Hi, we've been asked for a batch of carbide lamps by the crews who look after the old slate workings. There's no power down there and no firedamp, and they want an open-flame lamp that one person can carry, stand on the ground or hang up. It will be wet, muddy and knocked about. It must burn at least three hours on one filling, and the flame has to be adjustable with one hand while it's lit. They also want to open it, empty it and refill it without tools. Their carbide comes in lumps of 13 to 25 mm.

Empty, it should weigh no more than 1.4 kg. The racks in the lamp room have compartments 280 mm high, 140 mm wide and 280 mm deep, and the lamp must go in ready to use. It hangs from round timber rails 45 mm thick, full, and it should hang upright. On the ground it mustn't topple on a 20 degree slope. Closed up, the gas side should stand 10 kPa, well above anything a flame needs.

We'd make about 200 a year. I want the lamp to cost us no more than 90 euros, with 3,000 euros for all the tooling, so press dies are out. Remember who's making it: we're a small coppersmith's shop, with two people at the bench.

**Design reasoning**

**1. What three hours of flame asks for**

A gram of carbide gives about 0.3 L of acetylene and takes 0.56 g of water. A bought burner of 24 L/h suits a hand lamp. A 300 g charge then lasts 300 × 0.3 / 24 = 3.75 h and takes 168 mL of water, or 0.75 mL/min. The chamber needs about 0.7 L, because the charge swells as it turns to lime. The tank gets about 0.3 L.

The load cases are:
- hanging full: 1.2 + 0.3 + 0.3 = 1.8 kg, taken as 20 N
- 10 kPa in the gas space
- a heavy hand on the valve, 0.6 N m

**2. A narrow tank on a wide cone**

The tank is 70 mm across and screws onto a cone that widens from 68.5 to 122 mm. Two other layouts lose:
- **A straight 70 mm body.** Its chamber would be 0.7 L / 36 cm² = 190 mm high instead of 103.5, so the lamp would stand about 340 mm high. The rack allows 280.
- **A wide body throughout.** A joint of 110 mm instead of 56 doubles both the length of gasket and the lever of its friction. That makes about four times the closing torque, too much by hand.

The base is 125 mm across and stands on a ring out to 59.5 mm radius. With the centre of mass taken as high as half height, 127 mm, and 2 mm towards the burner, the lamp tips at atan(57.5/127) = 24°.

Brass for acetylene should hold no more than 65% copper. C260 has about 70%, so the sheet, tube and wire are C272 (CuZn37) with 63%. The cone and lid are 0.8 mm thick; the base and tank wall are 1 mm. Cone and lid in 1.5 mm would add about 220 g and take the lamp over 1.4 kg.

**3. Enough water head to beat the gas**

The burner works at about 9 mbar, and the water must drip in against that. From the tank floor, a full tank would give about 85 mm of head. One charge lowers the level by 168 mL / 36 cm² = 47 mm, which leaves under 5 mbar.

So an 8 mm tube carries the water down to 32 mm above the ground. The head is then about 165 mm full and 120 mm, or 12 mbar, after one charge. If gas pressure rises, it slows the drip, so the flame steadies itself.

**4. A drip valve that clears its own hole**

A plain hole passing 0.75 mL/min at 7 mbar would be about 0.15 mm across, and lime would close it. Instead, a 2.44 mm pin works in a 2.5 mm hole, and a V-notch in the pin meters the water. The notch deepens from 0.1 to 0.55 mm. When shut, the pin stands 0.5 mm out of the hole, so each closing pushes lime out. A 60° cone above it makes the seal.

The stem has a 1/4-20 thread and rises 3.175 mm in 2.5 turns. An O-ring squeezed by a fifth seals it and holds the setting. The knob sits on the lamp's axis, more than 130 mm from the flame.

**5. Keeping the drip clear of lumps and lime**

The tube's nose enters a loose 12 mm distributor standing on a peg. Its 10 mm bore is too narrow for a 13 mm lump, and its 45° top sheds them. It lifts out with the spent charge.

Gas leaves through a wool felt filter between a perforated plate and a screwed retainer. It then rises through the tank in one bent tube of 6 mm bore.

**6. A joint that closes by hand**

The rings join on M56 × 2. A 0.7 mm lip on the lower ring presses a 3 mm NBR gasket to 2.5 mm, a squeeze of 17%. Only about 410 mm² of rubber is pressed, so I estimate 5 N m to close it, still to be tested.

**7. Hanging without growing taller**

The knob's top is at 254 mm. A fixed hook for a 45 mm rail would stand about 60 mm above that and miss the rack. So the hook sits on a bail that folds down opposite the burner. The pivots are 214 mm up, well above the centre of mass, so the lamp hangs upright.

Swung right over, a free bail would bring the hook onto the burner after 230°. There it could break the jets or heat up and burn a hand. So a peg of 3.5 mm steel wire on each of the bail's eyes lands on the lid after 165°, which is 21° past upright. The hook then stays 46 mm to the side of the jets. A push of 10 N on the hook's end puts 10 × 140 / 17 / 2 = 41 N on each peg, and 41 N × 15 mm / 4.2 mm³ = 146 MPa in it. What a harder knock does to the lid is to be tested.

The hook is 4 mm steel wire with 54 mm inside. Its stress is 20 N × 29 mm / 6.3 mm³ = 92 MPa, against 355 MPa at yield.

**8. Making it at 200 a year**

| Pieces | Process | What it asks |
|---|---|---|
| Base, cone, lid | spun over formers, no press dies | inside corners of two thicknesses |
| Tank wall, water tube, distributor | sawn and drilled | stock tube |
| Rings and fittings, C360 brass | turned | thread reliefs, seal and thread in one chucking |
| Stem and needle, 303 stainless | turned, notch milled | pin and cone in one pass |
| Elbow | investment cast, drilled and tapped | straight passages from each end |
| Gas tube, ears, bail, hook | bent | straight ends, but for the bail's eyes |
| Bail stops | sawn from the bail's wire | one end rounded |
| Filter plate, gasket, washer, felt | cut from sheet | stock thicknesses |

The elbow is a separate piece because the burner's M7 thread in the 8 mm gas tube would leave only 0.5 mm of wall.

Bought: the burner, the O-ring and the solder. Making ceramic tips with 0.4 mm jets ourselves would not fit a 90 euro lamp.

**9. Order of assembly**

1. Solder the base, distributor foot, cone and lower ring with Sn95Sb5.
2. Solder the boss and seat to the water tube. Swing the gas tube into the tank wall.
3. Solder both tubes and the wall into the upper ring, then add the elbow. Test the floor while the tank is open.
4. Fit the lid, filler neck and ears. Solder them and the boss with Sn99.3Cu0.7, the tank standing in water to 10 mm below the ears.
5. Fit the plate, felt, retainer and gasket from below.
6. Run the gland onto the stem. Press on the knob, fit the O-ring, press in the needle, and screw the set into the boss.
7. Screw in the burner with sealant and level its fork.
8. Weld the hook and the two stops to the bail. Hook the bail on with its legs away from the burner, and close its eyes through the ears.
9. Stand the distributor on its peg, join the halves, fit the cap and test under water.

**10. Check against the brief**

| Target | Verdict |
|---|---|
| Three hours | met by calculation, 3.75 h; to be tested |
| One-handed flame control | one knob, 2.5 turns; water rates to be tested |
| Opened without tools | hand-screwed joint, loose distributor; not shown until the estimated 5 N m is tested with wet, muddy hands. If they slip, the plain rings need a knurl |
| Lumps of 13 to 25 mm | met: M56 mouth, 10 mm distributor bore |
| 1.4 kg empty | met, 1.2 kg |
| Rack 280 × 140 × 280 mm | met: 254 high, 125 wide, about 250 from burner to folded hook |
| 45 mm rail, full and upright | met: 54 mm inside the hook, about 52 mm at its mouth; 92 MPa when full; leans atan(2 / (214 − 127)) = 1.3° |
| 20° slope | met, 24° |
| Wet, mud and knocks | not shown: the ceramic burner stands about 75 mm beyond the base and needs a guard, which isn't in the model yet; the steel bail and hook need a coat against rust; drops to be tested |
| 10 kPa | strength met: even a flat base would see 0.75 × 0.01 × 60² / 1² = 27 MPa; tightness to be tested |
| 90 euros, 3,000 euros tooling | not costed; spun shells, stock tube and the bought burner serve it. Parts, formers, the elbow's casting mould and the bench hours of two people for 200 lamps must be priced before release |

Weak spots I accept or leave open:
- **No relief valve.** If the jets choke with the water shut, gas has no other way out. The user must open the water valve, away from any flame. That is too much to leave to the user, so this need is missed: before release the chamber needs a relief valve that opens by itself above 10 kPa and blows off away from the burner. Its seat, spring and place have to be worked out, so that lime can't hold it shut and it passes all the gas. With the water valve wide open, at 5 mL/min, that is 5 / 0.56 × 0.3 = 2.7 L/min. The model doesn't have this valve.
- **A low tank.** The last water has only about 8 mbar of head, so the flame sinks. Refill the water with each charge.
- **Close solders.** The two alloys melt only 8 K apart, so the last heat depends on the water bath. The boss's joint with the water tube stands about 24 mm above that water and may melt again. A jig that holds the boss in line until it sets has to be worked out.

design.py (build123d, millimetres) builds the pieces and their assembly, and ends with product, the parts list, where each made piece names the folder of its shop programs. Its other words: bodies: what moves as one, the first standing still; joins: how the copies of a body hold; joints: a tree, each at 0 in the pose drawn; holds_by: the pair that keeps a setting, or hand, or load; stops: copies that meet at the end of a range; order: each copy with the way it comes from, and how far; show: about six seconds of the product at work; comes_out: pulls right out; slack: loose by nature, but captive; yearly: how many are made in a year; spec: the ratings, loads, sizes and flows of such a product; turn: leaves its place by turning.

FILE: design.py
"""Brass carbide lamp: a water tank screwed onto a carbide chamber, a screw drip valve and a twin-jet burner."""
from math import asin, atan2, cos, degrees, radians, sin, sqrt, tan

from build123d import *


# Shop practice
sheet = 0.8  # spun shells
spin_r = 3 * sheet  # outside radius of a spun corner
play = 0.1  # on the diameter of a machined socket that is soldered
raw_play = 0.3  # the same where one side is spun, laser-cut or the bore of a tube
edge = 0.3  # broken edge
lead = 0.7  # chamfer at the start of a thread
fine = 1  # pitch of the fine threads
relief_w = 2 * fine
knurl_press = 0.06  # a knurled end is this much larger than its hole
drill_point = 118

# Carbide chamber
base_d, base_h, base_r = 125, 4, 3
base_t, dish_h, dish_d, stand_d, dish_r = 1, 4, 34, 110, 10
cone_foot_d, cone_top_d, cone_h = 122, 68.5, 103.5
ring_d, ring_t, ring_gap, ring_edge = 76, 3, 3.2, 0.6
body_thread, body_pitch, body_engage, body_relief = 56, 2, 10, 4  # M56 x 2
body_lead, body_mouth, cone_hole = 1.3, 57, 61
gasket_d, gasket_t = 73, 3
gasket_bore, lip_d, lip_h = 51.5, 62, 0.7  # the lip squeezes the gasket by a sixth
distributor_d, distributor_wall, distributor_h, mitre = 12, 1, 73, 45
weep_d, weep_first, weep_step, weep_rows = 2, 15, 9, 6
foot_d, foot_t, peg_h, peg_lead, stub_d, stub_h = 30, 1.5, 14, 1.5, 6, 2

# Water tank
tank_d, tank_wall = 70, 1
spigot_h, floor_d, floor_t = 4, 64, 4
filter_d, filter_depth, plenum_d = 43, 10, 39
plate_t, plate_hole, plate_rings = 0.8, 4, ((10.5, 8), (17, 14))  # (radius, holes)
felt_d, felt_bore, felt_t, felt_fitted = 44, 7.5, 5, 4.2
retainer_t, retainer_bore, retainer_run, hub_d, hub_h = 5, 8.5, 7, 18, 8
port_d, port_r, port_count = 8, 15, 6
dome_r, dome_apex, lid_top, skirt_z = 75, 211.2, 210.8, 198.2
filler_tilt, neck_d, neck_h = 18, 17, 3.4
skirt_lap, filler_hole, neck_spigot = 3, 15, 3.5
filler_thread, cap_plug, cap_hollow_d, cap_hollow = 12, 7, 6, 7  # M12 x 1
washer_d, washer_t, washer_fitted = 16.5, 1, 0.8
cap_d, cap_rim, cap_crown, cap_h, nipple_d, nipple_blend = 19.5, 3.2, 5.7, 9, 5, 2
vent_d = 1.2

# Water valve
boss_d, boss_h = 13, 5.7
boss_l, boss_bore, boss_depth, boss_neck, boss_socket = 36, 8, 26, 5, 8
gland_thread, boss_tap, seat_angle = 10, 12.2, 60  # M10 x 1
gland_af, gland_h, gland_turned = 12, 6.5, 45
gland_screw, gland_nose, gland_nose_d, gland_bore = 10.7, 4, 8.7, 6.5
stem_d, stem_pitch, stem_turns = 6.35, 1.27, 2.5  # 1/4-20 UNC
stem_screw, piston_d, piston_l = 30, 7.9, 7
packing_bore, packing_cord, groove_d, groove_w = 5.5, 1.5, 5.6, 2  # O-ring 5.5 x 1.5, squeezed by a fifth
needle_d, needle_bore, needle_grip, needle_depth = 4, 3, 8, 9
pin_d, pin_out = 2.44, 0.5
notch_angle, notch_from, notch_shut, notch_open = 60, 0.2, 0.1, 0.55  # from a full tank, 0.8 mL a minute at half a turn and 5 wide open
knob_z, knob_h, knob_d, knob_foot_d, knob_rim, knob_flare, knob_edge = 240, 14, 17.5, 10.5, 5, 22, 1.5
knob_bore, knob_grip, knob_depth = 4.5, 9, 10
water_d, water_wall, drip_z = 8, 1, 32
inlet_d, inlet_up = 2.5, 4  # over the tank floor
seat_head, seat_spigot, seat_bore, seat_mouth, nose_d, nose_l = 5, 6, 2.5, 3.8, 4, 4

# Gas line and burner
gas_d, gas_wall, gas_z, gas_rise, gas_out = 8, 1, 142, 9.5, 59.5
gas_r = 24  # the bend inside the tank
elbow_bend, elbow_in, elbow_out = 31, 14, 15.5
bead_d, bead_w, bead_edge, barrel_d, collar_w = 11.6, 3, 0.7, 10, 4
waist_d, waist_at, bulb_d, bulb_at, mouth_d = 8.6, 5, 10, 10, 8.8
score_d, score_at, score_r = 10.6, 12, 0.4  # the ring round the elbow's mouth
elbow_socket, elbow_bore, elbow_tap, elbow_hole = 6, 3.5, 8.3, 9.5
burner_thread, burner_pitch, burner_taper = 7, 0.75, 1 / 16  # M7 x 0.75, taper in a parallel thread as in DIN 158
shank_out, flange_d, flange_w, flange_edge, taper_d, taper_end_d, shank_h = 5, 8.8, 1.4, 0.5, 6.4, 4.8, 11.3
shank_l, shank_bore = 5.5, 2.5
fork_socket, fork_spigot, fork_bore, fork_crotch = 3, 1.2, 1.6, 2.4
fork_w, fork_t, fork_flat, fork_back, fork_shoulder, horn = 30, 5, 6, 5.5, 9.5, 3.5
fork_outer_r = 13.5
jet_angle, tip_d, tip_h = 45, 3.6, 2
tip_socket, tip_socket_depth, tip_shank, tip_bore, jet_d, tip_mouth, air_d = 2.5, 3, 2.3, 1.5, 0.4, 1.2, 0.8

# Ears, bail and hook
wire_d, pivot_y, pivot_z = 3.5, 36.5, 214
ear_z, ear_knee, ear_knee_r, ear_r, ear_flat = 166, 28, 8, 4.5, 0.7
eye_r, eye_wrap, eye_kink, kink_r, eye_sag = 5.25, 290, 25, 8, 1.2
bail_l, bail_r, bail_droop = 71, 24, 53.5
hook_d, hook_r, hook_wrap, hook_tip, hook_chamfer = 4, 29, 190, 12.5, 0.5
hook_lean, hook_neck, hook_neck_r, hook_rake, hook_shank = 45, 8.5, 8, 5, 13.5
bail_swing = 165  # well short of the flame
stop_x, stop_y = 17, 27  # where the bail's stops then meet the lid

# Fillets of solder
seam_h, seam_w, small_seam_h, small_seam_w = 4, 2.4, 3, 0.9
tube_seam_d, tube_seam_l, ear_seam_w = 19, 6, 14

# Places that follow from the sizes
foot_z = base_r - sqrt((base_r - base_t) ** 2 - (cone_foot_d / 2 - base_d / 2 + base_r) ** 2)  # the cone, in the corner of the base
dish_z = dish_h + base_t
distributor_bore = distributor_d - 2 * distributor_wall
lower_z = cone_h + ring_t  # the two rings, either side of the gap
upper_z = lower_z + ring_gap
collar_l = ring_gap + body_engage - 0.5
wall_z = upper_z + ring_t  # also the top of the tank's floor
wall_h = skirt_z + skirt_lap - wall_z
tank_bore = tank_d - 2 * tank_wall
plate_z = upper_z - collar_l + filter_depth - plate_t
retainer_thread = filter_d + fine  # M44 x 1
dome_z = dome_apex - dome_r  # centre of the dome's sphere
neck_seat = sqrt(dome_r**2 - (filler_hole / 2) ** 2)
boss_z = lid_top + boss_h  # its top
water_bore = water_d - 2 * water_wall
water_z = drip_z + seat_head
water_l = boss_z - boss_l + boss_socket - water_z
inlet_at = wall_z + inlet_up - water_z
gland_z = boss_z + relief_w  # underside of the hexagon
gland_l = relief_w + gland_screw + gland_nose
ledge_depth = gland_screw + gland_nose  # where the gland's nose bears in the boss
seat_slope = tan(radians(seat_angle / 2))
ledge_h = (gland_thread - fine - boss_bore) / 2 / seat_slope
lift = stem_turns * stem_pitch
stem_z = boss_z - ledge_depth - lift - piston_l  # shut
stem_l = knob_z - stem_z
needle_z = drip_z - pin_out
needle_l = stem_z - needle_z
pin_l = pin_out + seat_head + seat_spigot - (seat_mouth - pin_d) / 2 / seat_slope
point_l = pin_l + (needle_d - pin_d) / 2 / seat_slope
point_rise = tan(radians(90 - drill_point / 2))
gas_x = tank_d / 2 - gas_r * (1 - sin(radians(gas_rise)))  # where the gas tube stands in the floor
gas_centre = Vector(gas_x + gas_r, 0, gas_z - gas_r * cos(radians(gas_rise)))
burner_core = burner_thread - burner_pitch
jet_at = (fork_w / 2 - 1.5 * horn, fork_shoulder + horn / 2)
ear_y = (tank_d + wire_d) / 2

BOTTOM = (Align.CENTER, Align.CENTER, Align.MIN)
TOP = (Align.CENTER, Align.CENTER, Align.MAX)
gas_place = Pos(tank_d / 2, 0, gas_z) * Rot(0, 90 - gas_rise, 0)
outlet = Rot(0, -elbow_bend, 0) * Pos(0, 0, elbow_out)  # the elbow's mouth, from its knee
filler_axis = Rot(0, -filler_tilt, 0)
jets = [Location(Plane((s * jet_at[0], jet_at[1], 0), z_dir=(-s * sin(radians(jet_angle)), cos(radians(jet_angle)), 0))) for s in (1, -1)]


def polar(r, angle):
    return Vector(r * cos(radians(angle)), 0, r * sin(radians(angle)))


def rims(part, d, *heights):
    """The circular edges of diameter d at these heights."""
    return [e for e in part.edges().filter_by(GeomType.CIRCLE) if abs(2 * e.radius - d) < 1e-4 and any(abs(e.arc_center.Z - z) < 1e-4 for z in heights)]


def root(d, pitch):
    """Diameter of the relief behind a male thread."""
    return d - 1.5 * pitch


def make_ring(d, bore, h):
    with BuildPart() as ring:
        with BuildSketch():
            Circle(d / 2)
            Circle(bore / 2, mode=Mode.SUBTRACT)
        extrude(amount=h)
    return ring.part


def drilled(d, depth):
    """What a twist drill takes out, down from the origin."""
    with BuildPart() as hole:
        Cylinder(d / 2, depth, align=TOP)
        with Locations((0, 0, -depth)):
            Cone(0, d / 2, d / 2 * point_rise, align=TOP)
    return hole.part


def make_wire(path, d, wall=0):
    with BuildPart() as wire:
        with BuildSketch(Plane(path @ 0, z_dir=path % 0)):
            Circle(d / 2)
            if wall:
                Circle(d / 2 - wall, mode=Mode.SUBTRACT)
        sweep(path=path)
    return wire.part


def make_base():
    """Dished against the gas pressure, so that it stands on its outer ring."""
    with BuildPart() as base:
        with BuildSketch(Plane.XZ):
            with BuildLine():
                FilletPolyline(((stub_d + raw_play) / 2, dish_h), (dish_d / 2, dish_h), (stand_d / 2, 0), (base_d / 2, 0), (base_d / 2, base_h),
                               radius=[dish_r, dish_r, base_r])
                offset(amount=base_t, side=Side.LEFT)
            make_face()
        revolve(axis=Axis.Z)
    return base.part


def make_cone():
    """Its foot centres in the corner of the base; the inward flange carries the lower ring."""
    with BuildPart() as cone:
        with BuildSketch(Plane.XZ):
            with BuildLine():
                FilletPolyline((cone_hole / 2, cone_h), (cone_top_d / 2, cone_h), (cone_foot_d / 2, foot_z), radius=spin_r)
                offset(amount=sheet, side=Side.RIGHT)
            make_face()
        revolve(axis=Axis.Z)
    return cone.part


def make_lower_ring():
    """Only the narrow lip presses the gasket, so that about 5 N m by hand closes the joint; the thread starts in a countersink below it."""
    with BuildPart() as ring:
        Cylinder(ring_d / 2, ring_t, align=TOP)
        Cylinder((cone_hole - raw_play) / 2, body_engage, align=TOP)
        Cylinder(lip_d / 2, lip_h, align=BOTTOM)
        with Locations((0, 0, lip_h)):
            CounterSinkHole(body_thread / 2, body_mouth / 2, counter_sink_angle=90)
        fillet(rims(ring, ring_d, 0, -ring_t), ring_edge)
        chamfer(rims(ring, cone_hole - raw_play, -body_engage) + rims(ring, lip_d, lip_h), edge)
    return ring.part


def make_upper_ring():
    """Threaded collar and threaded filter recess below, spigot for the wall above; between them the tank's floor, with a socket for each tube."""
    with BuildPart() as ring:
        Cylinder(ring_d / 2, ring_t, align=BOTTOM)
        Cylinder((tank_bore - raw_play) / 2, ring_t + spigot_h, align=BOTTOM)
        Cylinder(root(body_thread, body_pitch) / 2, body_relief, align=TOP)
        with Locations((0, 0, -body_relief)):
            Cylinder(body_thread / 2, collar_l - body_relief - body_lead, align=TOP)
        with Locations((0, 0, -collar_l)):
            Cone(body_thread / 2 - body_lead, body_thread / 2, body_lead, align=BOTTOM)
        with Locations((0, 0, ring_t + spigot_h)):
            CounterBoreHole((water_d + play) / 2, floor_d / 2, spigot_h)
        with Locations((gas_x, 0, ring_t)):
            Hole((gas_d + play) / 2)
        with Locations((0, 0, -collar_l)):
            Cylinder(plenum_d / 2, collar_l + ring_t - floor_t, align=BOTTOM, mode=Mode.SUBTRACT)
            Cylinder(filter_d / 2, filter_depth, align=BOTTOM, mode=Mode.SUBTRACT)
            Cylinder(retainer_thread / 2, retainer_run, align=BOTTOM, mode=Mode.SUBTRACT)
        fillet(rims(ring, ring_d, 0, ring_t), ring_edge)
        chamfer(rims(ring, tank_bore - raw_play, ring_t + spigot_h), edge)
    return ring.part


def make_gasket():
    """Stretched over the thread, it stays in the relief of the upper ring."""
    return make_ring(gasket_d, gasket_bore, gasket_t)


def weeps():
    """Cross holes of the distributor, each row a quarter turn from the last."""
    return [Pos(0, 0, weep_first + row * weep_step) * Rot(0, 0, 90 * row) * Rot(0, 90, 0) for row in range(weep_rows)]


def make_distributor():
    """Too narrow for a lump of carbide, which rolls off the mitre; it reaches to 22 mm under the mouth, where fingers lift it out."""
    with BuildPart() as tube:
        add(make_ring(distributor_d, distributor_bore, distributor_h + distributor_d))
        split(bisect_by=Plane(Pos(0, 0, distributor_h) * Rot(0, -mitre, 0)), keep=Keep.BOTTOM)
        with Locations(*weeps()):
            Cylinder(weep_d / 2, 2 * distributor_d, mode=Mode.SUBTRACT)
    return tube.part


def make_distributor_foot():
    """Its stub centres it in the base; the distributor slips over its peg."""
    with BuildPart() as foot:
        Cylinder(foot_d / 2, foot_t, align=BOTTOM)
        Cylinder((distributor_bore - raw_play) / 2, foot_t + peg_h, align=BOTTOM)
        Cylinder(stub_d / 2, stub_h, align=TOP)
        chamfer(rims(foot, distributor_bore - raw_play, foot_t + peg_h), peg_lead)
        chamfer(rims(foot, foot_d, foot_t) + rims(foot, stub_d, -stub_h), edge)
    return foot.part


def make_tank_wall():
    with BuildPart() as wall:
        add(make_ring(tank_d, tank_bore, wall_h))
        with Locations(Pos(0, 0, -wall_z) * gas_place):
            Hole((gas_d + raw_play) / 2, gas_d)
    return wall.part


def make_filter_plate():
    with BuildPart() as plate:
        add(make_ring(filter_d - raw_play, water_d + raw_play, plate_t))
        for r, count in plate_rings:
            with PolarLocations(r, count):
                Hole(plate_hole / 2)
    return plate.part


def make_filter():
    return make_ring(felt_d, felt_bore, felt_t)


def make_filter_retainer():
    """Screwed against the felt by its knurled hub; gas passes its ports."""
    with BuildPart() as retainer:
        Cylinder(retainer_thread / 2, retainer_t, align=TOP)
        Cylinder(hub_d / 2, retainer_t + hub_h, align=TOP)
        chamfer(rims(retainer, retainer_thread, 0, -retainer_t) + rims(retainer, hub_d, -retainer_t - hub_h), lead)
        Hole(retainer_bore / 2)
        with PolarLocations(port_r, port_count):
            Hole(port_d / 2)
    return retainer.part


def make_lid():
    """A dome about the origin, flat under the boss, with a skirt that laps the wall."""
    skirt_r, top, low = (tank_d + raw_play) / 2 + sheet, lid_top - dome_z, skirt_z - dome_z
    with BuildPart() as lid:
        with BuildSketch(Plane.XZ) as section:
            Circle(dome_r)
            Polygon((0, low), (skirt_r, low), (skirt_r, top), (0, top), align=None, mode=Mode.INTERSECT)
            fillet(section.vertices().group_by(Axis.X)[-1].sort_by(Axis.Y)[-1], spin_r)
        revolve(axis=Axis.Z)
        offset(amount=-sheet, openings=lid.faces().sort_by(Axis.Z)[0], kind=Kind.INTERSECTION)
        Hole((boss_d + raw_play) / 2)
        with Locations(filler_axis * Pos(0, 0, dome_r)):
            Hole(filler_hole / 2, neck_spigot)
    return lid.part


def make_filler_neck():
    with BuildPart() as neck:
        Cylinder(neck_d / 2, neck_h, align=BOTTOM)
        Cylinder((filler_hole - play) / 2, neck_spigot, align=TOP)
        Hole(filler_thread / 2)
        chamfer(rims(neck, neck_d, neck_h) + rims(neck, filler_hole - play, -neck_spigot), edge)
    return neck.part


def make_cap_washer():
    return make_ring(washer_d, filler_thread - fine, washer_t)


def make_filler_cap():
    """Knurled rim; the vent runs through the nipple."""
    with BuildPart() as cap:
        with BuildSketch(Plane.XZ) as section:
            Polygon((0, 0), (cap_d / 2, 0), (cap_d / 2, cap_rim), (nipple_d / 2, cap_crown), (nipple_d / 2, cap_h), (0, cap_h), align=None)
            fillet(section.vertices().sort_by_distance((nipple_d / 2, cap_crown))[0], nipple_blend)
        revolve(axis=Axis.Z)
        Cylinder(root(filler_thread, fine) / 2, relief_w, align=TOP)
        with Locations((0, 0, -relief_w)):
            Cylinder(filler_thread / 2, cap_plug - relief_w, align=TOP)
        with Locations((0, 0, -cap_plug)):
            Cylinder(cap_hollow_d / 2, cap_hollow, align=BOTTOM, mode=Mode.SUBTRACT)
        Hole(vent_d / 2)
        chamfer(rims(cap, filler_thread, -cap_plug), lead)
        chamfer(rims(cap, cap_d, 0) + rims(cap, nipple_d, cap_h), edge)
    return cap.part


def make_valve_boss():
    """From the top: the gland's thread, a cone that seats the gland and leads the packing in, the packing's bore, the water tube's socket."""
    with BuildPart() as boss:
        Cylinder(boss_d / 2, boss_l, align=TOP)
        CounterBoreHole(boss_neck / 2, boss_bore / 2, boss_depth)
        CounterBoreHole((gland_thread - fine) / 2, gland_thread / 2, boss_tap, ledge_depth - ledge_h)
        with Locations((0, 0, -ledge_depth)):
            Cone(boss_bore / 2, (gland_thread - fine) / 2, ledge_h, align=BOTTOM, mode=Mode.SUBTRACT)
        with Locations((0, 0, -boss_l)):
            Cylinder((water_d + play) / 2, boss_socket, align=BOTTOM, mode=Mode.SUBTRACT)
        chamfer(rims(boss, boss_d, 0, -boss_l), edge)
    return boss.part


def make_packing():
    with BuildPart() as packing:
        Torus((packing_bore + packing_cord) / 2, packing_cord / 2)
    return packing.part


def make_gland():
    """The nut in which the stem runs; tightened to 1.8 N m on the cone in the boss, its nose stops the opening stem."""
    corner, nose_edge = gland_af / sqrt(3), (gland_nose_d - boss_bore) / 2 / seat_slope
    with BuildPart() as gland:
        with BuildSketch():
            RegularPolygon(corner, 6)
        extrude(amount=gland_h)
        with Locations((0, 0, gland_h)):
            Cone(gland_af / 2 - edge + gland_h, gland_af / 2 - edge, gland_h, align=TOP, mode=Mode.INTERSECT)
        Cylinder(root(gland_thread, fine) / 2, relief_w, align=TOP)
        with Locations((0, 0, -relief_w)):
            Cylinder(gland_thread / 2, gland_screw - lead, align=TOP)
            Cylinder(gland_nose_d / 2, gland_screw + gland_nose - nose_edge, align=TOP)
        with Locations((0, 0, -gland_l)):
            Cone(boss_bore / 2, gland_nose_d / 2, nose_edge, align=BOTTOM)
        with Locations((0, 0, -relief_w - gland_screw)):
            Cone(gland_nose_d / 2, gland_thread / 2, lead, align=BOTTOM)
        Hole(stem_d / 2)
        with Locations((0, 0, -relief_w)):
            Cylinder(gland_bore / 2, gland_l, align=TOP, mode=Mode.SUBTRACT)
    return gland.part


def make_valve_stem():
    """Threaded above; the head below carries the packing and the needle, and the knurled end takes the knob."""
    with BuildPart() as stem:
        Cylinder(piston_d / 2, piston_l, align=BOTTOM)
        Cylinder(stem_d / 2, stem_l, align=BOTTOM)
        Cylinder((knob_bore + knurl_press) / 2, stem_l + knob_grip, align=BOTTOM)
        with Locations((0, 0, (piston_l - groove_w) / 2)):
            add(make_ring(boss_bore, groove_d, groove_w), mode=Mode.SUBTRACT)
        Cylinder(needle_bore / 2, needle_depth, align=BOTTOM, mode=Mode.SUBTRACT)
        chamfer(rims(stem, stem_d, stem_l), 2 * edge)
        chamfer(rims(stem, knob_bore + knurl_press, stem_l + knob_grip) + rims(stem, piston_d, 0), edge)
    return stem.part


def notch():
    """(height on the pin, depth) along the metering notch, from the tip up."""
    return [(0, notch_open), (pin_l - lift, notch_open), (pin_l - notch_from, notch_shut)]


def make_needle():
    """Its cone shuts the seat. The pin below clears the drip hole of lime; its notch meters the water, deeper with each turn."""
    with BuildPart() as needle:
        with BuildSketch(Plane.XZ):
            Polygon((0, 0), (pin_d / 2, 0), (pin_d / 2, pin_l), (needle_d / 2, point_l), (needle_d / 2, needle_l), (0, needle_l), align=None)
        revolve(axis=Axis.Z)
        with Locations((0, 0, needle_l)):
            Cylinder((needle_bore + knurl_press) / 2, needle_grip, align=BOTTOM)
        chamfer(rims(needle, needle_bore + knurl_press, needle_l + needle_grip), edge)
        for z, depth in notch():
            with BuildSketch(Plane.XY.offset(z)):
                with Locations((pin_d / 2 - depth, 0)):
                    Polygon((0, 0), *[(pin_d, side * pin_d * tan(radians(notch_angle / 2))) for side in (-1, 1)], align=None)
        loft(ruled=True, mode=Mode.SUBTRACT)
    return needle.part


def make_knob():
    with BuildPart() as knob:
        with BuildSketch(Plane.XZ):
            with BuildLine():
                flare = RadiusArc((knob_foot_d / 2, 0), (knob_d / 2, knob_h - knob_rim), knob_flare)
                Polyline(flare @ 1, (knob_d / 2, knob_h), (0, knob_h), (0, 0), flare @ 0)
            make_face()
        revolve(axis=Axis.Z)
        fillet(rims(knob, knob_d, knob_h), knob_edge)
        Cylinder(knob_bore / 2, knob_depth, align=BOTTOM, mode=Mode.SUBTRACT)
    return knob.part


def make_water_tube():
    with BuildPart() as tube:
        add(make_ring(water_d, water_bore, water_l))
        with Locations((0, 0, inlet_at)):
            Cylinder(inlet_d / 2, 2 * water_d, rotation=(90, 0, 0), mode=Mode.SUBTRACT)
    return tube.part


def make_valve_seat():
    """Sits square on the faced end of the water tube; its nose finds the distributor and sheds small drops."""
    with BuildPart() as seat:
        Cylinder(water_d / 2, seat_head - nose_l, align=TOP)
        with Locations((0, 0, -seat_head)):
            Cone(nose_d / 2, water_d / 2, nose_l, align=BOTTOM)
        with Locations((0, 0, seat_spigot)):
            Cylinder((water_bore - raw_play) / 2, seat_spigot, align=TOP)
            CounterSinkHole(seat_bore / 2, seat_mouth / 2, counter_sink_angle=seat_angle)
        chamfer(rims(seat, water_bore - raw_play, seat_spigot), edge)
    return seat.part


def gas_path():
    """Up from the floor and out in one piece; the bend ends at the wall, so that the tube swings in through its hole."""
    with BuildLine() as path:
        leg = Line((gas_x, 0, wall_z - floor_t), (gas_x, 0, gas_centre.Z))
        bow = TangentArc(leg @ 1, gas_place.position, tangent=leg % 1)
        Line(bow @ 1, bow @ 1 + polar(gas_out + elbow_socket, gas_rise))
    return path.wire()


def make_gas_tube():
    return make_wire(gas_path(), gas_d, gas_wall)

def make_elbow_casting():
    """The knee is the origin; gas enters from below."""
    bead, barrel = bead_d / 2, barrel_d / 2
    with BuildPart() as casting:
        with BuildSketch(Plane.XZ) as inlet:
            Polygon((0, -elbow_in), (bead, -elbow_in), (bead, bead_w - elbow_in), (barrel, bead_w - elbow_in), (barrel, -collar_w),
                    (bead, -collar_w), (bead, collar_w), (0, collar_w), align=None)
            *beads, knuckle = inlet.vertices().group_by(Axis.X)[-1].sort_by(Axis.Y)
            fillet(beads, bead_edge)
            fillet(inlet.vertices().sort_by_distance(knuckle)[0], barrel)
        revolve(axis=Axis.Z)
        with BuildSketch(Plane.XZ.rotated((0, -elbow_bend, 0))):
            with BuildLine():
                waist = ThreePointArc((barrel, 0), (waist_d / 2, waist_at), (bulb_d / 2, bulb_at))
                bulb = TangentArc(waist @ 1, (mouth_d / 2, elbow_out), tangent=waist % 1)
                Polyline(bulb @ 1, (0, elbow_out), (0, 0), waist @ 0)
            make_face()
        revolve(axis=Axis((0, 0, 0), polar(1, 90 + elbow_bend)))
        with Locations(outlet * Pos(0, 0, score_at - elbow_out)):
            Torus(score_d / 2, score_r, mode=Mode.SUBTRACT)
    return casting.part


def elbow_holes():
    """(mouth, diameter, depth) of the drilled holes."""
    inlet = Pos(0, 0, -elbow_in) * Rot(180, 0, 0)
    return [(inlet, gas_d + play, elbow_socket), (inlet, elbow_bore, elbow_in), (outlet, burner_core, elbow_hole), (outlet, elbow_bore, elbow_out)]

def make_elbow():
    with BuildPart() as elbow:
        add(make_elbow_casting())
        for mouth, d, depth in elbow_holes():
            with Locations(mouth):
                add(drilled(d, depth), mode=Mode.SUBTRACT)
        with Locations(outlet):
            Hole(burner_thread / 2, elbow_tap)
    return elbow.part


def make_burner_shank():
    """The burner is bought whole. With sealant, its taper thread is tight anywhere in the half turn that levels the fork."""
    flange_z, small_d = shank_out + flange_w, burner_thread - shank_l * burner_taper
    with BuildPart() as shank:
        with BuildSketch(Plane.XZ):
            Polygon((0, -shank_l), (small_d / 2, -shank_l), ((burner_thread + shank_out * burner_taper) / 2, shank_out), (flange_d / 2, shank_out),
                    (flange_d / 2, flange_z), (taper_d / 2, flange_z), (taper_end_d / 2, shank_h), (0, shank_h), align=None)
        revolve(axis=Axis.Z)
        fillet(rims(shank, flange_d, shank_out, flange_z), flange_edge)
        chamfer(rims(shank, small_d, -shank_l), edge)
        Cylinder(fork_socket / 2, shank_h + fork_spigot, align=BOTTOM)
        Hole(fork_bore / 2)
        Hole(shank_bore / 2, shank_l)
    return shank.part


def make_fork():
    """Two horns of steatite that aim the jets at each other; a straight bore feeds each."""
    half, crotch = fork_w / 2, Vector(0, fork_crotch)
    with BuildPart() as fork:
        with BuildSketch():
            with BuildLine():
                flat = Line((0, 0), (fork_flat / 2, 0))
                back = RadiusArc(flat @ 1, (half, fork_shoulder), -fork_outer_r)
                tip = Polyline(back @ 1, (half - horn, fork_shoulder + horn), (half - 2 * horn, fork_shoulder))
                TangentArc((0, fork_back), tip @ 1, tangent=(1, 0))
                mirror(about=Plane.YZ)
            make_face()
        extrude(amount=fork_t / 2, both=True)
        with Locations(Rot(90, 0, 0)):
            Hole(fork_socket / 2, fork_crotch + fork_bore / 2)
        for jet in jets:
            with Locations(jet):
                Hole(tip_socket / 2, tip_socket_depth)
            add(make_wire(Edge.make_line(crotch, (jet * Pos(0, 0, -tip_socket_depth)).position), fork_bore), mode=Mode.SUBTRACT)
    return fork.part


def make_jet_tip():
    """Gas leaves the orifice into a wider mouth, and draws air through the cross hole."""
    with BuildPart() as tip:
        Cylinder(tip_d / 2, tip_h, align=BOTTOM)
        chamfer(rims(tip, tip_d, tip_h), 2 * edge)
        Cylinder(tip_socket / 2, tip_shank, align=TOP)
        Hole(jet_d / 2)
        Cylinder(tip_bore / 2, tip_shank, align=TOP, mode=Mode.SUBTRACT)
        with Locations((0, 0, tip_h)):
            Hole(tip_mouth / 2, tip_h - edge)
        with Locations((0, 0, air_d)):
            Cylinder(air_d / 2, 2 * tip_d, rotation=(90, 0, 0), mode=Mode.SUBTRACT)
    return tip.part


def ear_path():
    """Up the wall, out past the lid's skirt, over the loop and squarely down onto the dome."""
    knee, centre, dome = Vector(0, 0, ear_knee), Vector(pivot_y - ear_y, 0, pivot_z - ear_r - ear_z), Vector(-ear_y, 0, dome_z - ear_z)
    rise, fall = centre - knee, centre - dome
    out = degrees(atan2(rise.X, rise.Z) + asin(ear_r / rise.length))
    back = degrees(atan2(fall.X, fall.Z) - asin(ear_r / fall.length))
    with BuildLine() as path:
        leg = FilletPolyline((0, 0, 0), knee, centre + polar(ear_r, -out), radius=ear_knee_r)
        loop = ThreePointArc(centre + polar(ear_r, -out), centre + polar(ear_r, 90), centre + polar(ear_r, 180 - back))
        Line(loop @ 1, dome + polar(dome_r, 90 - back))
    return path.wire()


def make_ear():
    with BuildPart() as ear:
        add(make_wire(ear_path(), wire_d))
        with Locations((wire_d / 2 - ear_flat, 0, 0)):
            Box(wire_d, wire_d, ear_knee + ear_flat, align=(Align.MIN, Align.CENTER, Align.MIN), mode=Mode.SUBTRACT)
    return ear.part


def bail_path(wrap=eye_wrap):
    """About the eyes' axis, legs along x. With a smaller wrap the eyes stand open, and their ends are straight."""
    start, kink, sides = 90 - eye_kink, eye_r / sin(radians(eye_kink)), (Vector(0, -pivot_y), Vector(0, pivot_y))
    leg = [polar(eye_r, start), Vector(kink, 0), Vector(bail_l, 0)]
    with BuildLine() as path:
        FilletPolyline(*[sides[0] + p for p in leg], *[sides[1] + p for p in leg[::-1]], radius=[kink_r, bail_r, bail_r, kink_r])
        for side in sides:
            eye = ThreePointArc(*[side + polar(eye_r, start + part * wrap) for part in (0, 0.5, 1)])
            if wrap < eye_wrap:
                Line(eye @ 1, eye @ 1 + (eye % 1) * eye_r * radians(eye_wrap - wrap))
    return path.wire()


def make_bail():
    return make_wire(bail_path(), wire_d)


def make_bail_stop():
    """A straight peg on the bail's eye; its round end lands on the lid."""
    with BuildPart() as stop:
        with BuildSketch(Plane.XZ):
            with BuildLine():
                side = Line((wire_d / 2, 0), (wire_d / 2, stop_l))
                tip = TangentArc(side @ 1, (0, stop_l + wire_d / 2), tangent=side % 1)
                Polyline(tip @ 1, (0, 0), side @ 0)
            make_face()
        revolve(axis=Axis.Z)
    return stop.part


def hook_path():
    """From the middle of the bail, which is the origin."""
    neck = polar(-hook_neck, hook_lean)
    centre = neck + polar(hook_shank, -90 - hook_rake) - polar(hook_r, -hook_rake)
    with BuildLine() as path:
        FilletPolyline(polar(-wire_d / 2, hook_lean), neck, centre + polar(hook_r, -hook_rake), radius=hook_neck_r)
        bow = ThreePointArc(*[centre + polar(hook_r, -hook_rake - part * hook_wrap) for part in (0, 0.5, 1)])
        Line(bow @ 1, bow @ 1 + (bow % 1) * hook_tip)
    return path.wire()


def make_hook():
    with BuildPart() as hook:
        add(make_wire(hook_path(), hook_d))
        chamfer(hook.faces().filter_by(GeomType.PLANE).edges(), hook_chamfer)
    return hook.part


def cone_at(z):
    """(radius, height) of a point on the outside of the cone."""
    return (cone_foot_d + (cone_top_d - cone_foot_d) * (z - foot_z) / (cone_h - foot_z)) / 2, z


def make_seam(corner, width, end):
    """Solder all round a corner, so wide on the flat face and up to end on the wall."""
    with BuildPart() as seam:
        with BuildSketch(Plane.XZ):
            Polygon(corner, (corner[0] + width, corner[1]), end, align=None)
        revolve(axis=Axis.Z)
    return seam.part


def make_foot_seam():
    return make_seam(cone_at(base_h), base_d / 2 - edge - cone_at(base_h)[0], cone_at(base_h + seam_h))


def make_neck_seam():
    return make_seam(cone_at(cone_h), seam_w, cone_at(cone_h - seam_h))


def make_tank_seam():
    return make_seam((tank_d / 2, 0), seam_w, (tank_d / 2, seam_h))


def make_lid_seam():
    return make_seam((tank_d / 2, 0), small_seam_w, (tank_d / 2, -small_seam_h))


def make_boss_seam():
    return make_seam((boss_d / 2, 0), small_seam_w, (boss_d / 2, small_seam_h))


def make_tube_seam():
    with BuildPart() as seam:
        with BuildSketch(Plane.XZ):
            with BuildLine():
                cove = TangentArc((gas_d / 2 + play, tube_seam_l), (tube_seam_d / 2, -seam_w), tangent=(0, -1))
                Polyline(cove @ 1, (gas_d / 2, -seam_w), (gas_d / 2, tube_seam_l), cove @ 0)
            make_face()
        revolve(axis=Axis.Z)
        with Locations(gas_place.inverse()):
            Cylinder(tank_d / 2, lid_top, align=BOTTOM, mode=Mode.SUBTRACT)
    return seam.part


def make_ear_seam():
    """The bed of solder on both sides of an ear's leg and round its foot."""
    length = skirt_z - small_seam_h - ear_z
    with BuildPart() as seam:
        with BuildSketch(Plane.XY.offset(seam_w)):
            Polygon((0, -wire_d / 2), (0, wire_d / 2), (-seam_w, ear_seam_w / 2), (-seam_w, -ear_seam_w / 2), align=None)
        extrude(amount=length - seam_w)
        with Locations(Pos(0, 0, seam_w) * Rot(0, 90, 0)):
            Cone(ear_seam_w / 2, wire_d / 2, seam_w, align=TOP)
        Cylinder(wire_d / 2, length, align=BOTTOM, mode=Mode.SUBTRACT)
        Box(2 * wire_d, 2 * edge, length, align=BOTTOM, mode=Mode.SUBTRACT)
        with Locations((-ear_y, 0, 0)):
            Cylinder(tank_d / 2, 4 * length, mode=Mode.SUBTRACT)
    return seam.part


neck_place = Pos(0, 0, dome_z) * filler_axis * Pos(0, 0, neck_seat)
cap_place = neck_place * Pos(0, 0, neck_h + washer_fitted)
elbow_place = gas_place * Pos(0, 0, gas_out + elbow_in)
shank_place = elbow_place * outlet
fork_place = shank_place * Location(Plane((0, 0, shank_h), x_dir=(0, 1, 0), z_dir=(1, 0, 0)))
bail_place = Pos(0, 0, pivot_z) * Rot(0, 180 - bail_droop, 0) * Pos(eye_sag, 0, 0) * Rot(180, 0, 0)  # its eyes open so that it goes on from the filler's side
ear_places = [Rot(0, 0, turn) * Pos(ear_y, 0, ear_z) for turn in (-90, 90)]
hook_place = Pos((bail_place * Pos(bail_l, 0, 0)).position)
swung = Pos(0, 0, pivot_z) * Rot(0, bail_swing, 0) * Pos(0, 0, -pivot_z)  # the bail's whole swing


def stop_axis(side):
    """At the end of the swing: the middle of the eye's wire, and the middle of the stop's round end, which touches the dome."""
    tip = Vector(stop_x, side * stop_y, dome_z + sqrt((dome_r + wire_d / 2) ** 2 - stop_x**2 - stop_y**2))
    eye = (swung * bail_place).position + Vector(0, side * pivot_y)
    return eye + Vector(tip.X - eye.X, 0, tip.Z - eye.Z).normalized() * eye_r, tip


stop_axes = [stop_axis(side) for side in (-1, 1)]
stop_l = (stop_axes[0][1] - stop_axes[0][0]).length - wire_d / 2
stop_places = [swung.inverse() * Location(Plane(root + (tip - root).normalized() * (wire_d / 2), z_dir=tip - root)) for root, tip in stop_axes]

if __name__ == "__main__":
    ear, ear_seam, jet_tip, bail_stop = make_ear(), make_ear_seam(), make_jet_tip(), make_bail_stop()
    assembly = Compound(children=[
        Location() * make_base(),  # Base-1
        Location() * make_cone(),  # Cone-1
        Pos(0, 0, lower_z) * make_lower_ring(),  # Lower ring-1
        Pos(0, 0, upper_z - gasket_t) * make_gasket(),  # Gasket-1
        Pos(0, 0, dish_z + foot_t) * make_distributor(),  # Distributor-1
        Pos(0, 0, dish_z) * make_distributor_foot(),  # Distributor foot-1
        Pos(0, 0, upper_z) * make_upper_ring(),  # Upper ring-1
        Pos(0, 0, wall_z) * make_tank_wall(),  # Tank wall-1
        Pos(0, 0, plate_z) * make_filter_plate(),  # Filter plate-1
        Pos(0, 0, plate_z - (felt_t + felt_fitted) / 2) * make_filter(),  # Filter-1
        Pos(0, 0, plate_z - felt_fitted) * make_filter_retainer(),  # Filter retainer-1
        Pos(0, 0, dome_z) * make_lid(),  # Lid-1
        neck_place * make_filler_neck(),  # Filler neck-1
        cap_place * Pos(0, 0, -(washer_t + washer_fitted) / 2) * make_cap_washer(),  # Cap washer-1
        cap_place * make_filler_cap(),  # Filler cap-1
        Pos(0, 0, boss_z) * make_valve_boss(),  # Valve boss-1
        Pos(0, 0, stem_z + piston_l / 2) * make_packing(),  # Packing-1
        Pos(0, 0, gland_z) * Rot(0, 0, gland_turned) * make_gland(),  # Gland-1
        Pos(0, 0, stem_z) * make_valve_stem(),  # Valve stem-1
        Pos(0, 0, needle_z) * make_needle(),  # Needle-1
        Pos(0, 0, knob_z) * make_knob(),  # Knob-1
        Pos(0, 0, water_z) * make_water_tube(),  # Water tube-1
        Pos(0, 0, water_z) * make_valve_seat(),  # Valve seat-1
        Location() * make_gas_tube(),  # Gas tube-1
        elbow_place * make_elbow(),  # Elbow-1
        shank_place * make_burner_shank(),  # Burner shank-1
        fork_place * make_fork(),  # Fork-1
        *[fork_place * jet * jet_tip for jet in jets],  # Jet tip
        *[place * ear for place in ear_places],  # Ear
        bail_place * make_bail(),  # Bail-1
        hook_place * make_hook(),  # Hook-1
        *[place * bail_stop for place in stop_places],  # Bail stop
        Location() * make_foot_seam(),  # Foot seam-1
        Location() * make_neck_seam(),  # Neck seam-1
        Pos(0, 0, wall_z) * make_tank_seam(),  # Tank seam-1
        Pos(0, 0, skirt_z) * make_lid_seam(),  # Lid seam-1
        Pos(0, 0, lid_top) * make_boss_seam(),  # Boss seam-1
        gas_place * make_tube_seam(),  # Tube seam-1
        *[place * ear_seam for place in ear_places],  # Ear seam
    ])

WROUGHT, TURNED, RUBBER, STEEL, STAINLESS = "brass C272", "brass C360", "rubber NBR", "structural steel S355", "stainless steel 303"
BURNER = "twin-jet acetylene burner 24 L/h, steatite head, brass shank with taper thread"
FIRST_SOLDER, LAST_SOLDER = "Sn95Sb5", "Sn99.3Cu0.7"  # they melt from 235 and at 227 C
UP, DOWN = [0, 0, 1], [0, 0, -1]
gas_way, burner_way, filler_way = polar(1, gas_rise), polar(1, gas_rise + elbow_bend), polar(1, 90 + filler_tilt)


def piece(name, material, finish="brass", **more):
    return {name: {"folder": name.lower().replace(" ", "_"), "material": material, "finish": finish, **more}}


def solder(name, alloy, grams):
    return {name: {"bought": f"solder wire {alloy}, {grams} g", "material": "tin", "finish": "#6f6a62 tin", "grams": grams}}


def thread(male, d, pitch, z0, z1, place=Location()):
    return {"male": male, "d": d, "pitch": pitch, "from": (place * Pos(0, 0, z0)).position, "to": (place * Pos(0, 0, z1)).position}


def put(name, way=None, travel=20):
    return {"put": [name], **({"from": way, "travel": travel} if way is not None else {})}


def run_in(*names):
    return [{"put": [name], "in_place": "poured"} for name in names]


product = {
    "name": "Brass carbide lamp",
    "yearly": 200,
    "pieces": {
        **piece("Base", WROUGHT),
        **piece("Cone", WROUGHT),
        **piece("Lower ring", TURNED, threads=[thread(False, body_thread, body_pitch, lip_h, -body_engage)]),
        **piece("Gasket", RUBBER, "black rubber"),
        **piece("Distributor", WROUGHT),
        **piece("Distributor foot", TURNED),
        **piece("Upper ring", TURNED, threads=[thread(True, body_thread, body_pitch, -body_relief, -collar_l),
                                               thread(False, retainer_thread, fine, -collar_l, retainer_run - collar_l)]),
        **piece("Tank wall", WROUGHT),
        **piece("Filter plate", WROUGHT),
        **piece("Filter", "felt", "light grey felt"),
        **piece("Filter retainer", TURNED, threads=[thread(True, retainer_thread, fine, 0, -retainer_t)]),
        **piece("Lid", WROUGHT),
        **piece("Filler neck", TURNED, threads=[thread(False, filler_thread, fine, neck_h, -neck_spigot)]),
        **piece("Cap washer", RUBBER, "black rubber"),
        **piece("Filler cap", TURNED, threads=[thread(True, filler_thread, fine, -relief_w, -cap_plug)]),
        **piece("Valve boss", TURNED, threads=[thread(False, gland_thread, fine, 0, -boss_tap)]),
        "Packing": {"bought": f"ORING {packing_bore}x{packing_cord}", "material": RUBBER, "finish": "black rubber"},
        **piece("Gland", TURNED, threads=[thread(True, gland_thread, fine, -relief_w, -relief_w - gland_screw), thread(False, stem_d, stem_pitch, gland_h, -relief_w)]),
        **piece("Valve stem", STAINLESS, "blackened steel", threads=[thread(True, stem_d, stem_pitch, stem_l, stem_l - stem_screw)]),
        **piece("Needle", STAINLESS, "stainless steel"),
        **piece("Knob", TURNED),
        **piece("Water tube", WROUGHT),
        **piece("Valve seat", TURNED),
        **piece("Gas tube", WROUGHT),
        **piece("Elbow", "brass CC754S", threads=[thread(False, burner_thread, burner_pitch, 0, -elbow_tap, outlet)]),
        "Burner shank": {"bought": BURNER, "material": TURNED, "finish": "brass", "grams": 4, "threads": [thread(True, burner_thread, burner_pitch, shank_out, -shank_l)]},
        "Fork": {"bought": BURNER, "material": "ceramic", "finish": "#54402a ceramic", "grams": 2},
        "Jet tip": {"bought": BURNER, "material": "ceramic", "finish": "#7a6440 ceramic", "grams": 0.1},
        **piece("Ear", WROUGHT),
        **piece("Bail", STEEL, "blackened steel", set=True),
        **piece("Hook", STEEL, "blackened steel"),
        **piece("Bail stop", STEEL, "blackened steel"),
        **solder("Foot seam", FIRST_SOLDER, 10),
        **solder("Neck seam", FIRST_SOLDER, 7),
        **solder("Tank seam", FIRST_SOLDER, 8),
        **solder("Tube seam", FIRST_SOLDER, 1),
        **solder("Lid seam", LAST_SOLDER, 2.2),
        **solder("Boss seam", LAST_SOLDER, 0.4),
        **solder("Ear seam", LAST_SOLDER, 2.3),
    },
    "bodies": {
        "chamber": ["Base-1", "Cone-1", "Lower ring-1", "Distributor-1", "Distributor foot-1", "Foot seam-1", "Neck seam-1"],
        "tank": ["Upper ring-1", "Gasket-1", "Tank wall-1", "Filter plate-1", "Filter-1", "Filter retainer-1", "Lid-1", "Filler neck-1",
                 "Valve boss-1", "Gland-1", "Water tube-1", "Valve seat-1", "Gas tube-1", "Elbow-1", "Burner shank-1", "Fork-1", "Jet tip-1", "Jet tip-2",
                 "Ear-1", "Ear-2", "Tank seam-1", "Tube seam-1", "Lid seam-1", "Boss seam-1", "Ear seam-1", "Ear seam-2"],
        "cap": ["Filler cap-1", "Cap washer-1"],
        "stem": ["Valve stem-1", "Needle-1", "Packing-1", "Knob-1"],
        "bail": ["Bail-1", "Hook-1", "Bail stop-1", "Bail stop-2"],
    },
    "joins": [
        # by torch; the floor's sockets are soldered and tested while the tank is still open
        # neck, lid, boss and ears follow in one heat with the last solder, at 260 C at most, the tank standing in water to 10 mm under the ears' seams
        *[[a + "-1", b + "-1", "solder"] for a, b in (
            ("Cone", "Base"), ("Lower ring", "Cone"), ("Distributor foot", "Base"), ("Water tube", "Valve boss"), ("Valve seat", "Water tube"),
            ("Water tube", "Upper ring"), ("Gas tube", "Upper ring"), ("Tank wall", "Upper ring"), ("Gas tube", "Tank wall"), ("Elbow", "Gas tube"),
            ("Filler neck", "Lid"), ("Lid", "Tank wall"), ("Valve boss", "Lid"))],
        *[[f"Ear-{n}", shell, "solder"] for n in (1, 2) for shell in ("Tank wall-1", "Lid-1")],
        *[[seam, side, "solder"] for seam, *sides in (
            ("Foot seam-1", "Cone-1", "Base-1"), ("Neck seam-1", "Cone-1", "Lower ring-1"), ("Tank seam-1", "Tank wall-1", "Upper ring-1"),
            ("Tube seam-1", "Tank wall-1", "Gas tube-1"), ("Lid seam-1", "Tank wall-1", "Lid-1"), ("Boss seam-1", "Valve boss-1", "Lid-1"),
            ("Ear seam-1", "Tank wall-1", "Ear-1"), ("Ear seam-2", "Tank wall-1", "Ear-2")) for side in sides],
        ["Burner shank-1", "Elbow-1", "glue"],  # thread sealant for gas, good to 200 C and weak enough to undo
        ["Hook-1", "Bail-1", "weld"],  # TIG
        *[[f"Bail stop-{n}", "Bail-1", "weld"] for n in (1, 2)],
        ["Knob-1", "Valve stem-1", "press"],  # on the knurl
        ["Needle-1", "Valve stem-1", "press"],  # on the knurl, held in a collet, up to its shoulder
        ["Distributor-1", "Distributor foot-1", "rests"],  # on the peg, and lifted off for cleaning
    ],
    "joints": [
        # off its thread after five turns, the tank lifts straight out
        {"name": "body", "type": "screw", "on": "chamber", "moves": "tank", "at": [0, 0, lower_z], "axis": UP, "pitch": body_pitch,
         "range": [0, 360 * collar_l / body_pitch], "comes_out": True, "holds_by": ["Gasket-1", "Lower ring-1"]},
        {"name": "valve", "type": "screw", "on": "tank", "moves": "stem", "at": [0, 0, gland_z], "axis": UP, "pitch": stem_pitch,
         "range": [0, 360 * stem_turns], "holds_by": ["Packing-1", "Valve boss-1"]},
        {"name": "cap", "type": "screw", "on": "tank", "moves": "cap", "at": cap_place.position, "axis": filler_way, "pitch": fine,
         "range": [0, 360 * cap_plug / fine], "comes_out": True, "holds_by": ["Cap washer-1", "Filler neck-1"]},
        # laid down away from the flame, on the lid's rim; swung over, its stops meet the lid before the hook comes near the burner
        {"name": "bail", "type": "hinge", "on": "tank", "moves": "bail", "at": [0, 0, pivot_z], "axis": [0, 1, 0], "range": [0, bail_swing], "slack": True},
    ],
    "stops": [{"joint": "valve", "at": 0, "between": ["Needle-1", "Valve seat-1"]},
              {"joint": "valve", "at": 360 * stem_turns, "between": ["Valve stem-1", "Gland-1"]},
              {"joint": "bail", "at": bail_swing, "between": ["Bail stop-1", "Lid-1"]}],

    "order": [
        put("Base-1"), put("Distributor foot-1", UP), put("Cone-1", UP), put("Lower ring-1", UP), *run_in("Foot seam-1", "Neck seam-1"),
        put("Distributor-1", UP, 110),
        {"group": "feed", "steps": [put("Water tube-1"), put("Valve boss-1", UP), put("Valve seat-1", DOWN)]},
        {"group": "shell", "steps": [
            put("Tank wall-1"), {"put": ["Gas tube-1"], "turn": {"at": gas_centre, "axis": [0, 1, 0], "angle": 90 - gas_rise}, "path": [20 * gas_way]}]},
        {"group": "lid", "steps": [put("Lid-1"), put("Filler neck-1", filler_way)]},
        {"group": "valve", "steps": [put("Valve stem-1"), put("Gland-1", UP, 55), put("Knob-1", UP), put("Packing-1", DOWN), put("Needle-1", DOWN)]},
        {"group": "bail", "steps": [
            put("Bail-1"), put("Hook-1", polar(-1, hook_lean)),
            *[put(f"Bail stop-{n}", (place * Pos(0, 0, 1)).position - place.position) for n, place in enumerate(stop_places, 1)]]},
        {"group": "tank", "steps": [
            put("Upper ring-1"), put("@feed", UP, 90), put("@shell", UP, 110), put("Elbow-1", gas_way), *run_in("Tank seam-1", "Tube seam-1"),
            put("@lid", UP), put("Ear-1", [0, -1, 0]), put("Ear-2", [0, 1, 0]), *run_in("Lid seam-1", "Boss seam-1", "Ear seam-1", "Ear seam-2"),
            put("Filter plate-1", DOWN, 80), put("Filter-1", DOWN, 80), put("Filter retainer-1", DOWN, 80), put("Gasket-1", DOWN, 80),
            put("@valve", UP, 190), {"put": ["Burner shank-1", "Fork-1", "Jet tip-1", "Jet tip-2"], "from": burner_way, "travel": 20},
            {"put": ["@bail"], "turn": {"at": [0, 0, pivot_z], "axis": [0, 1, 0], "angle": 77}, "path": [[16, 0, 0], [0, 0, 60]]}]},
        put("@tank", UP, 80),
        {"group": "cap", "steps": [put("Filler cap-1"), put("Cap washer-1", -filler_way)]},
        put("@cap", filler_way),
    ],
    "show": [
        {"move": {"cap": 360 * cap_plug / fine}, "seconds": 1},
        {"move": {"cap": 0}, "seconds": 0.8},
        {"move": {"valve": 540}, "seconds": 1},
        {"light": True, "seconds": 0.5},
        {"move": {"valve": 180}, "seconds": 0.7},
        {"move": {"bail": 90 + bail_droop}, "seconds": 1.3},
        {"move": {"valve": 0, "bail": 0}, "seconds": 1.2},
    ],
    "spec": {
        "size": [None, base_d, knob_z + knob_h],
        "grams": 1200,
        "hot": {"Jet tip-1": 300, "Jet tip-2": 300, "Burner shank-1": 150},
        "loads": [{"on": "Hook-1", "newtons": 20, "way": polar(-1, bail_droop)}, {"in": "Cone-1", "bar": 0.1}, {"joint": "valve", "newton_metres": 0.6}],
        "flows": [
            {"of": "water", "bar": 0.017, "in": [0, -water_d / 2 + 0.5, water_z + inlet_at], "out": [0, 0, drip_z + 1],
             "open": {"valve": 360 * stem_turns}, "shut": {"valve": 0}, "bore": 0.3},
            {"of": "acetylene gas", "bar": 0.01, "in": [gas_x, 0, wall_z], "out": (fork_place * jets[0] * Pos(0, 0, -1)).position, "bore": 1.2}],
    },
}
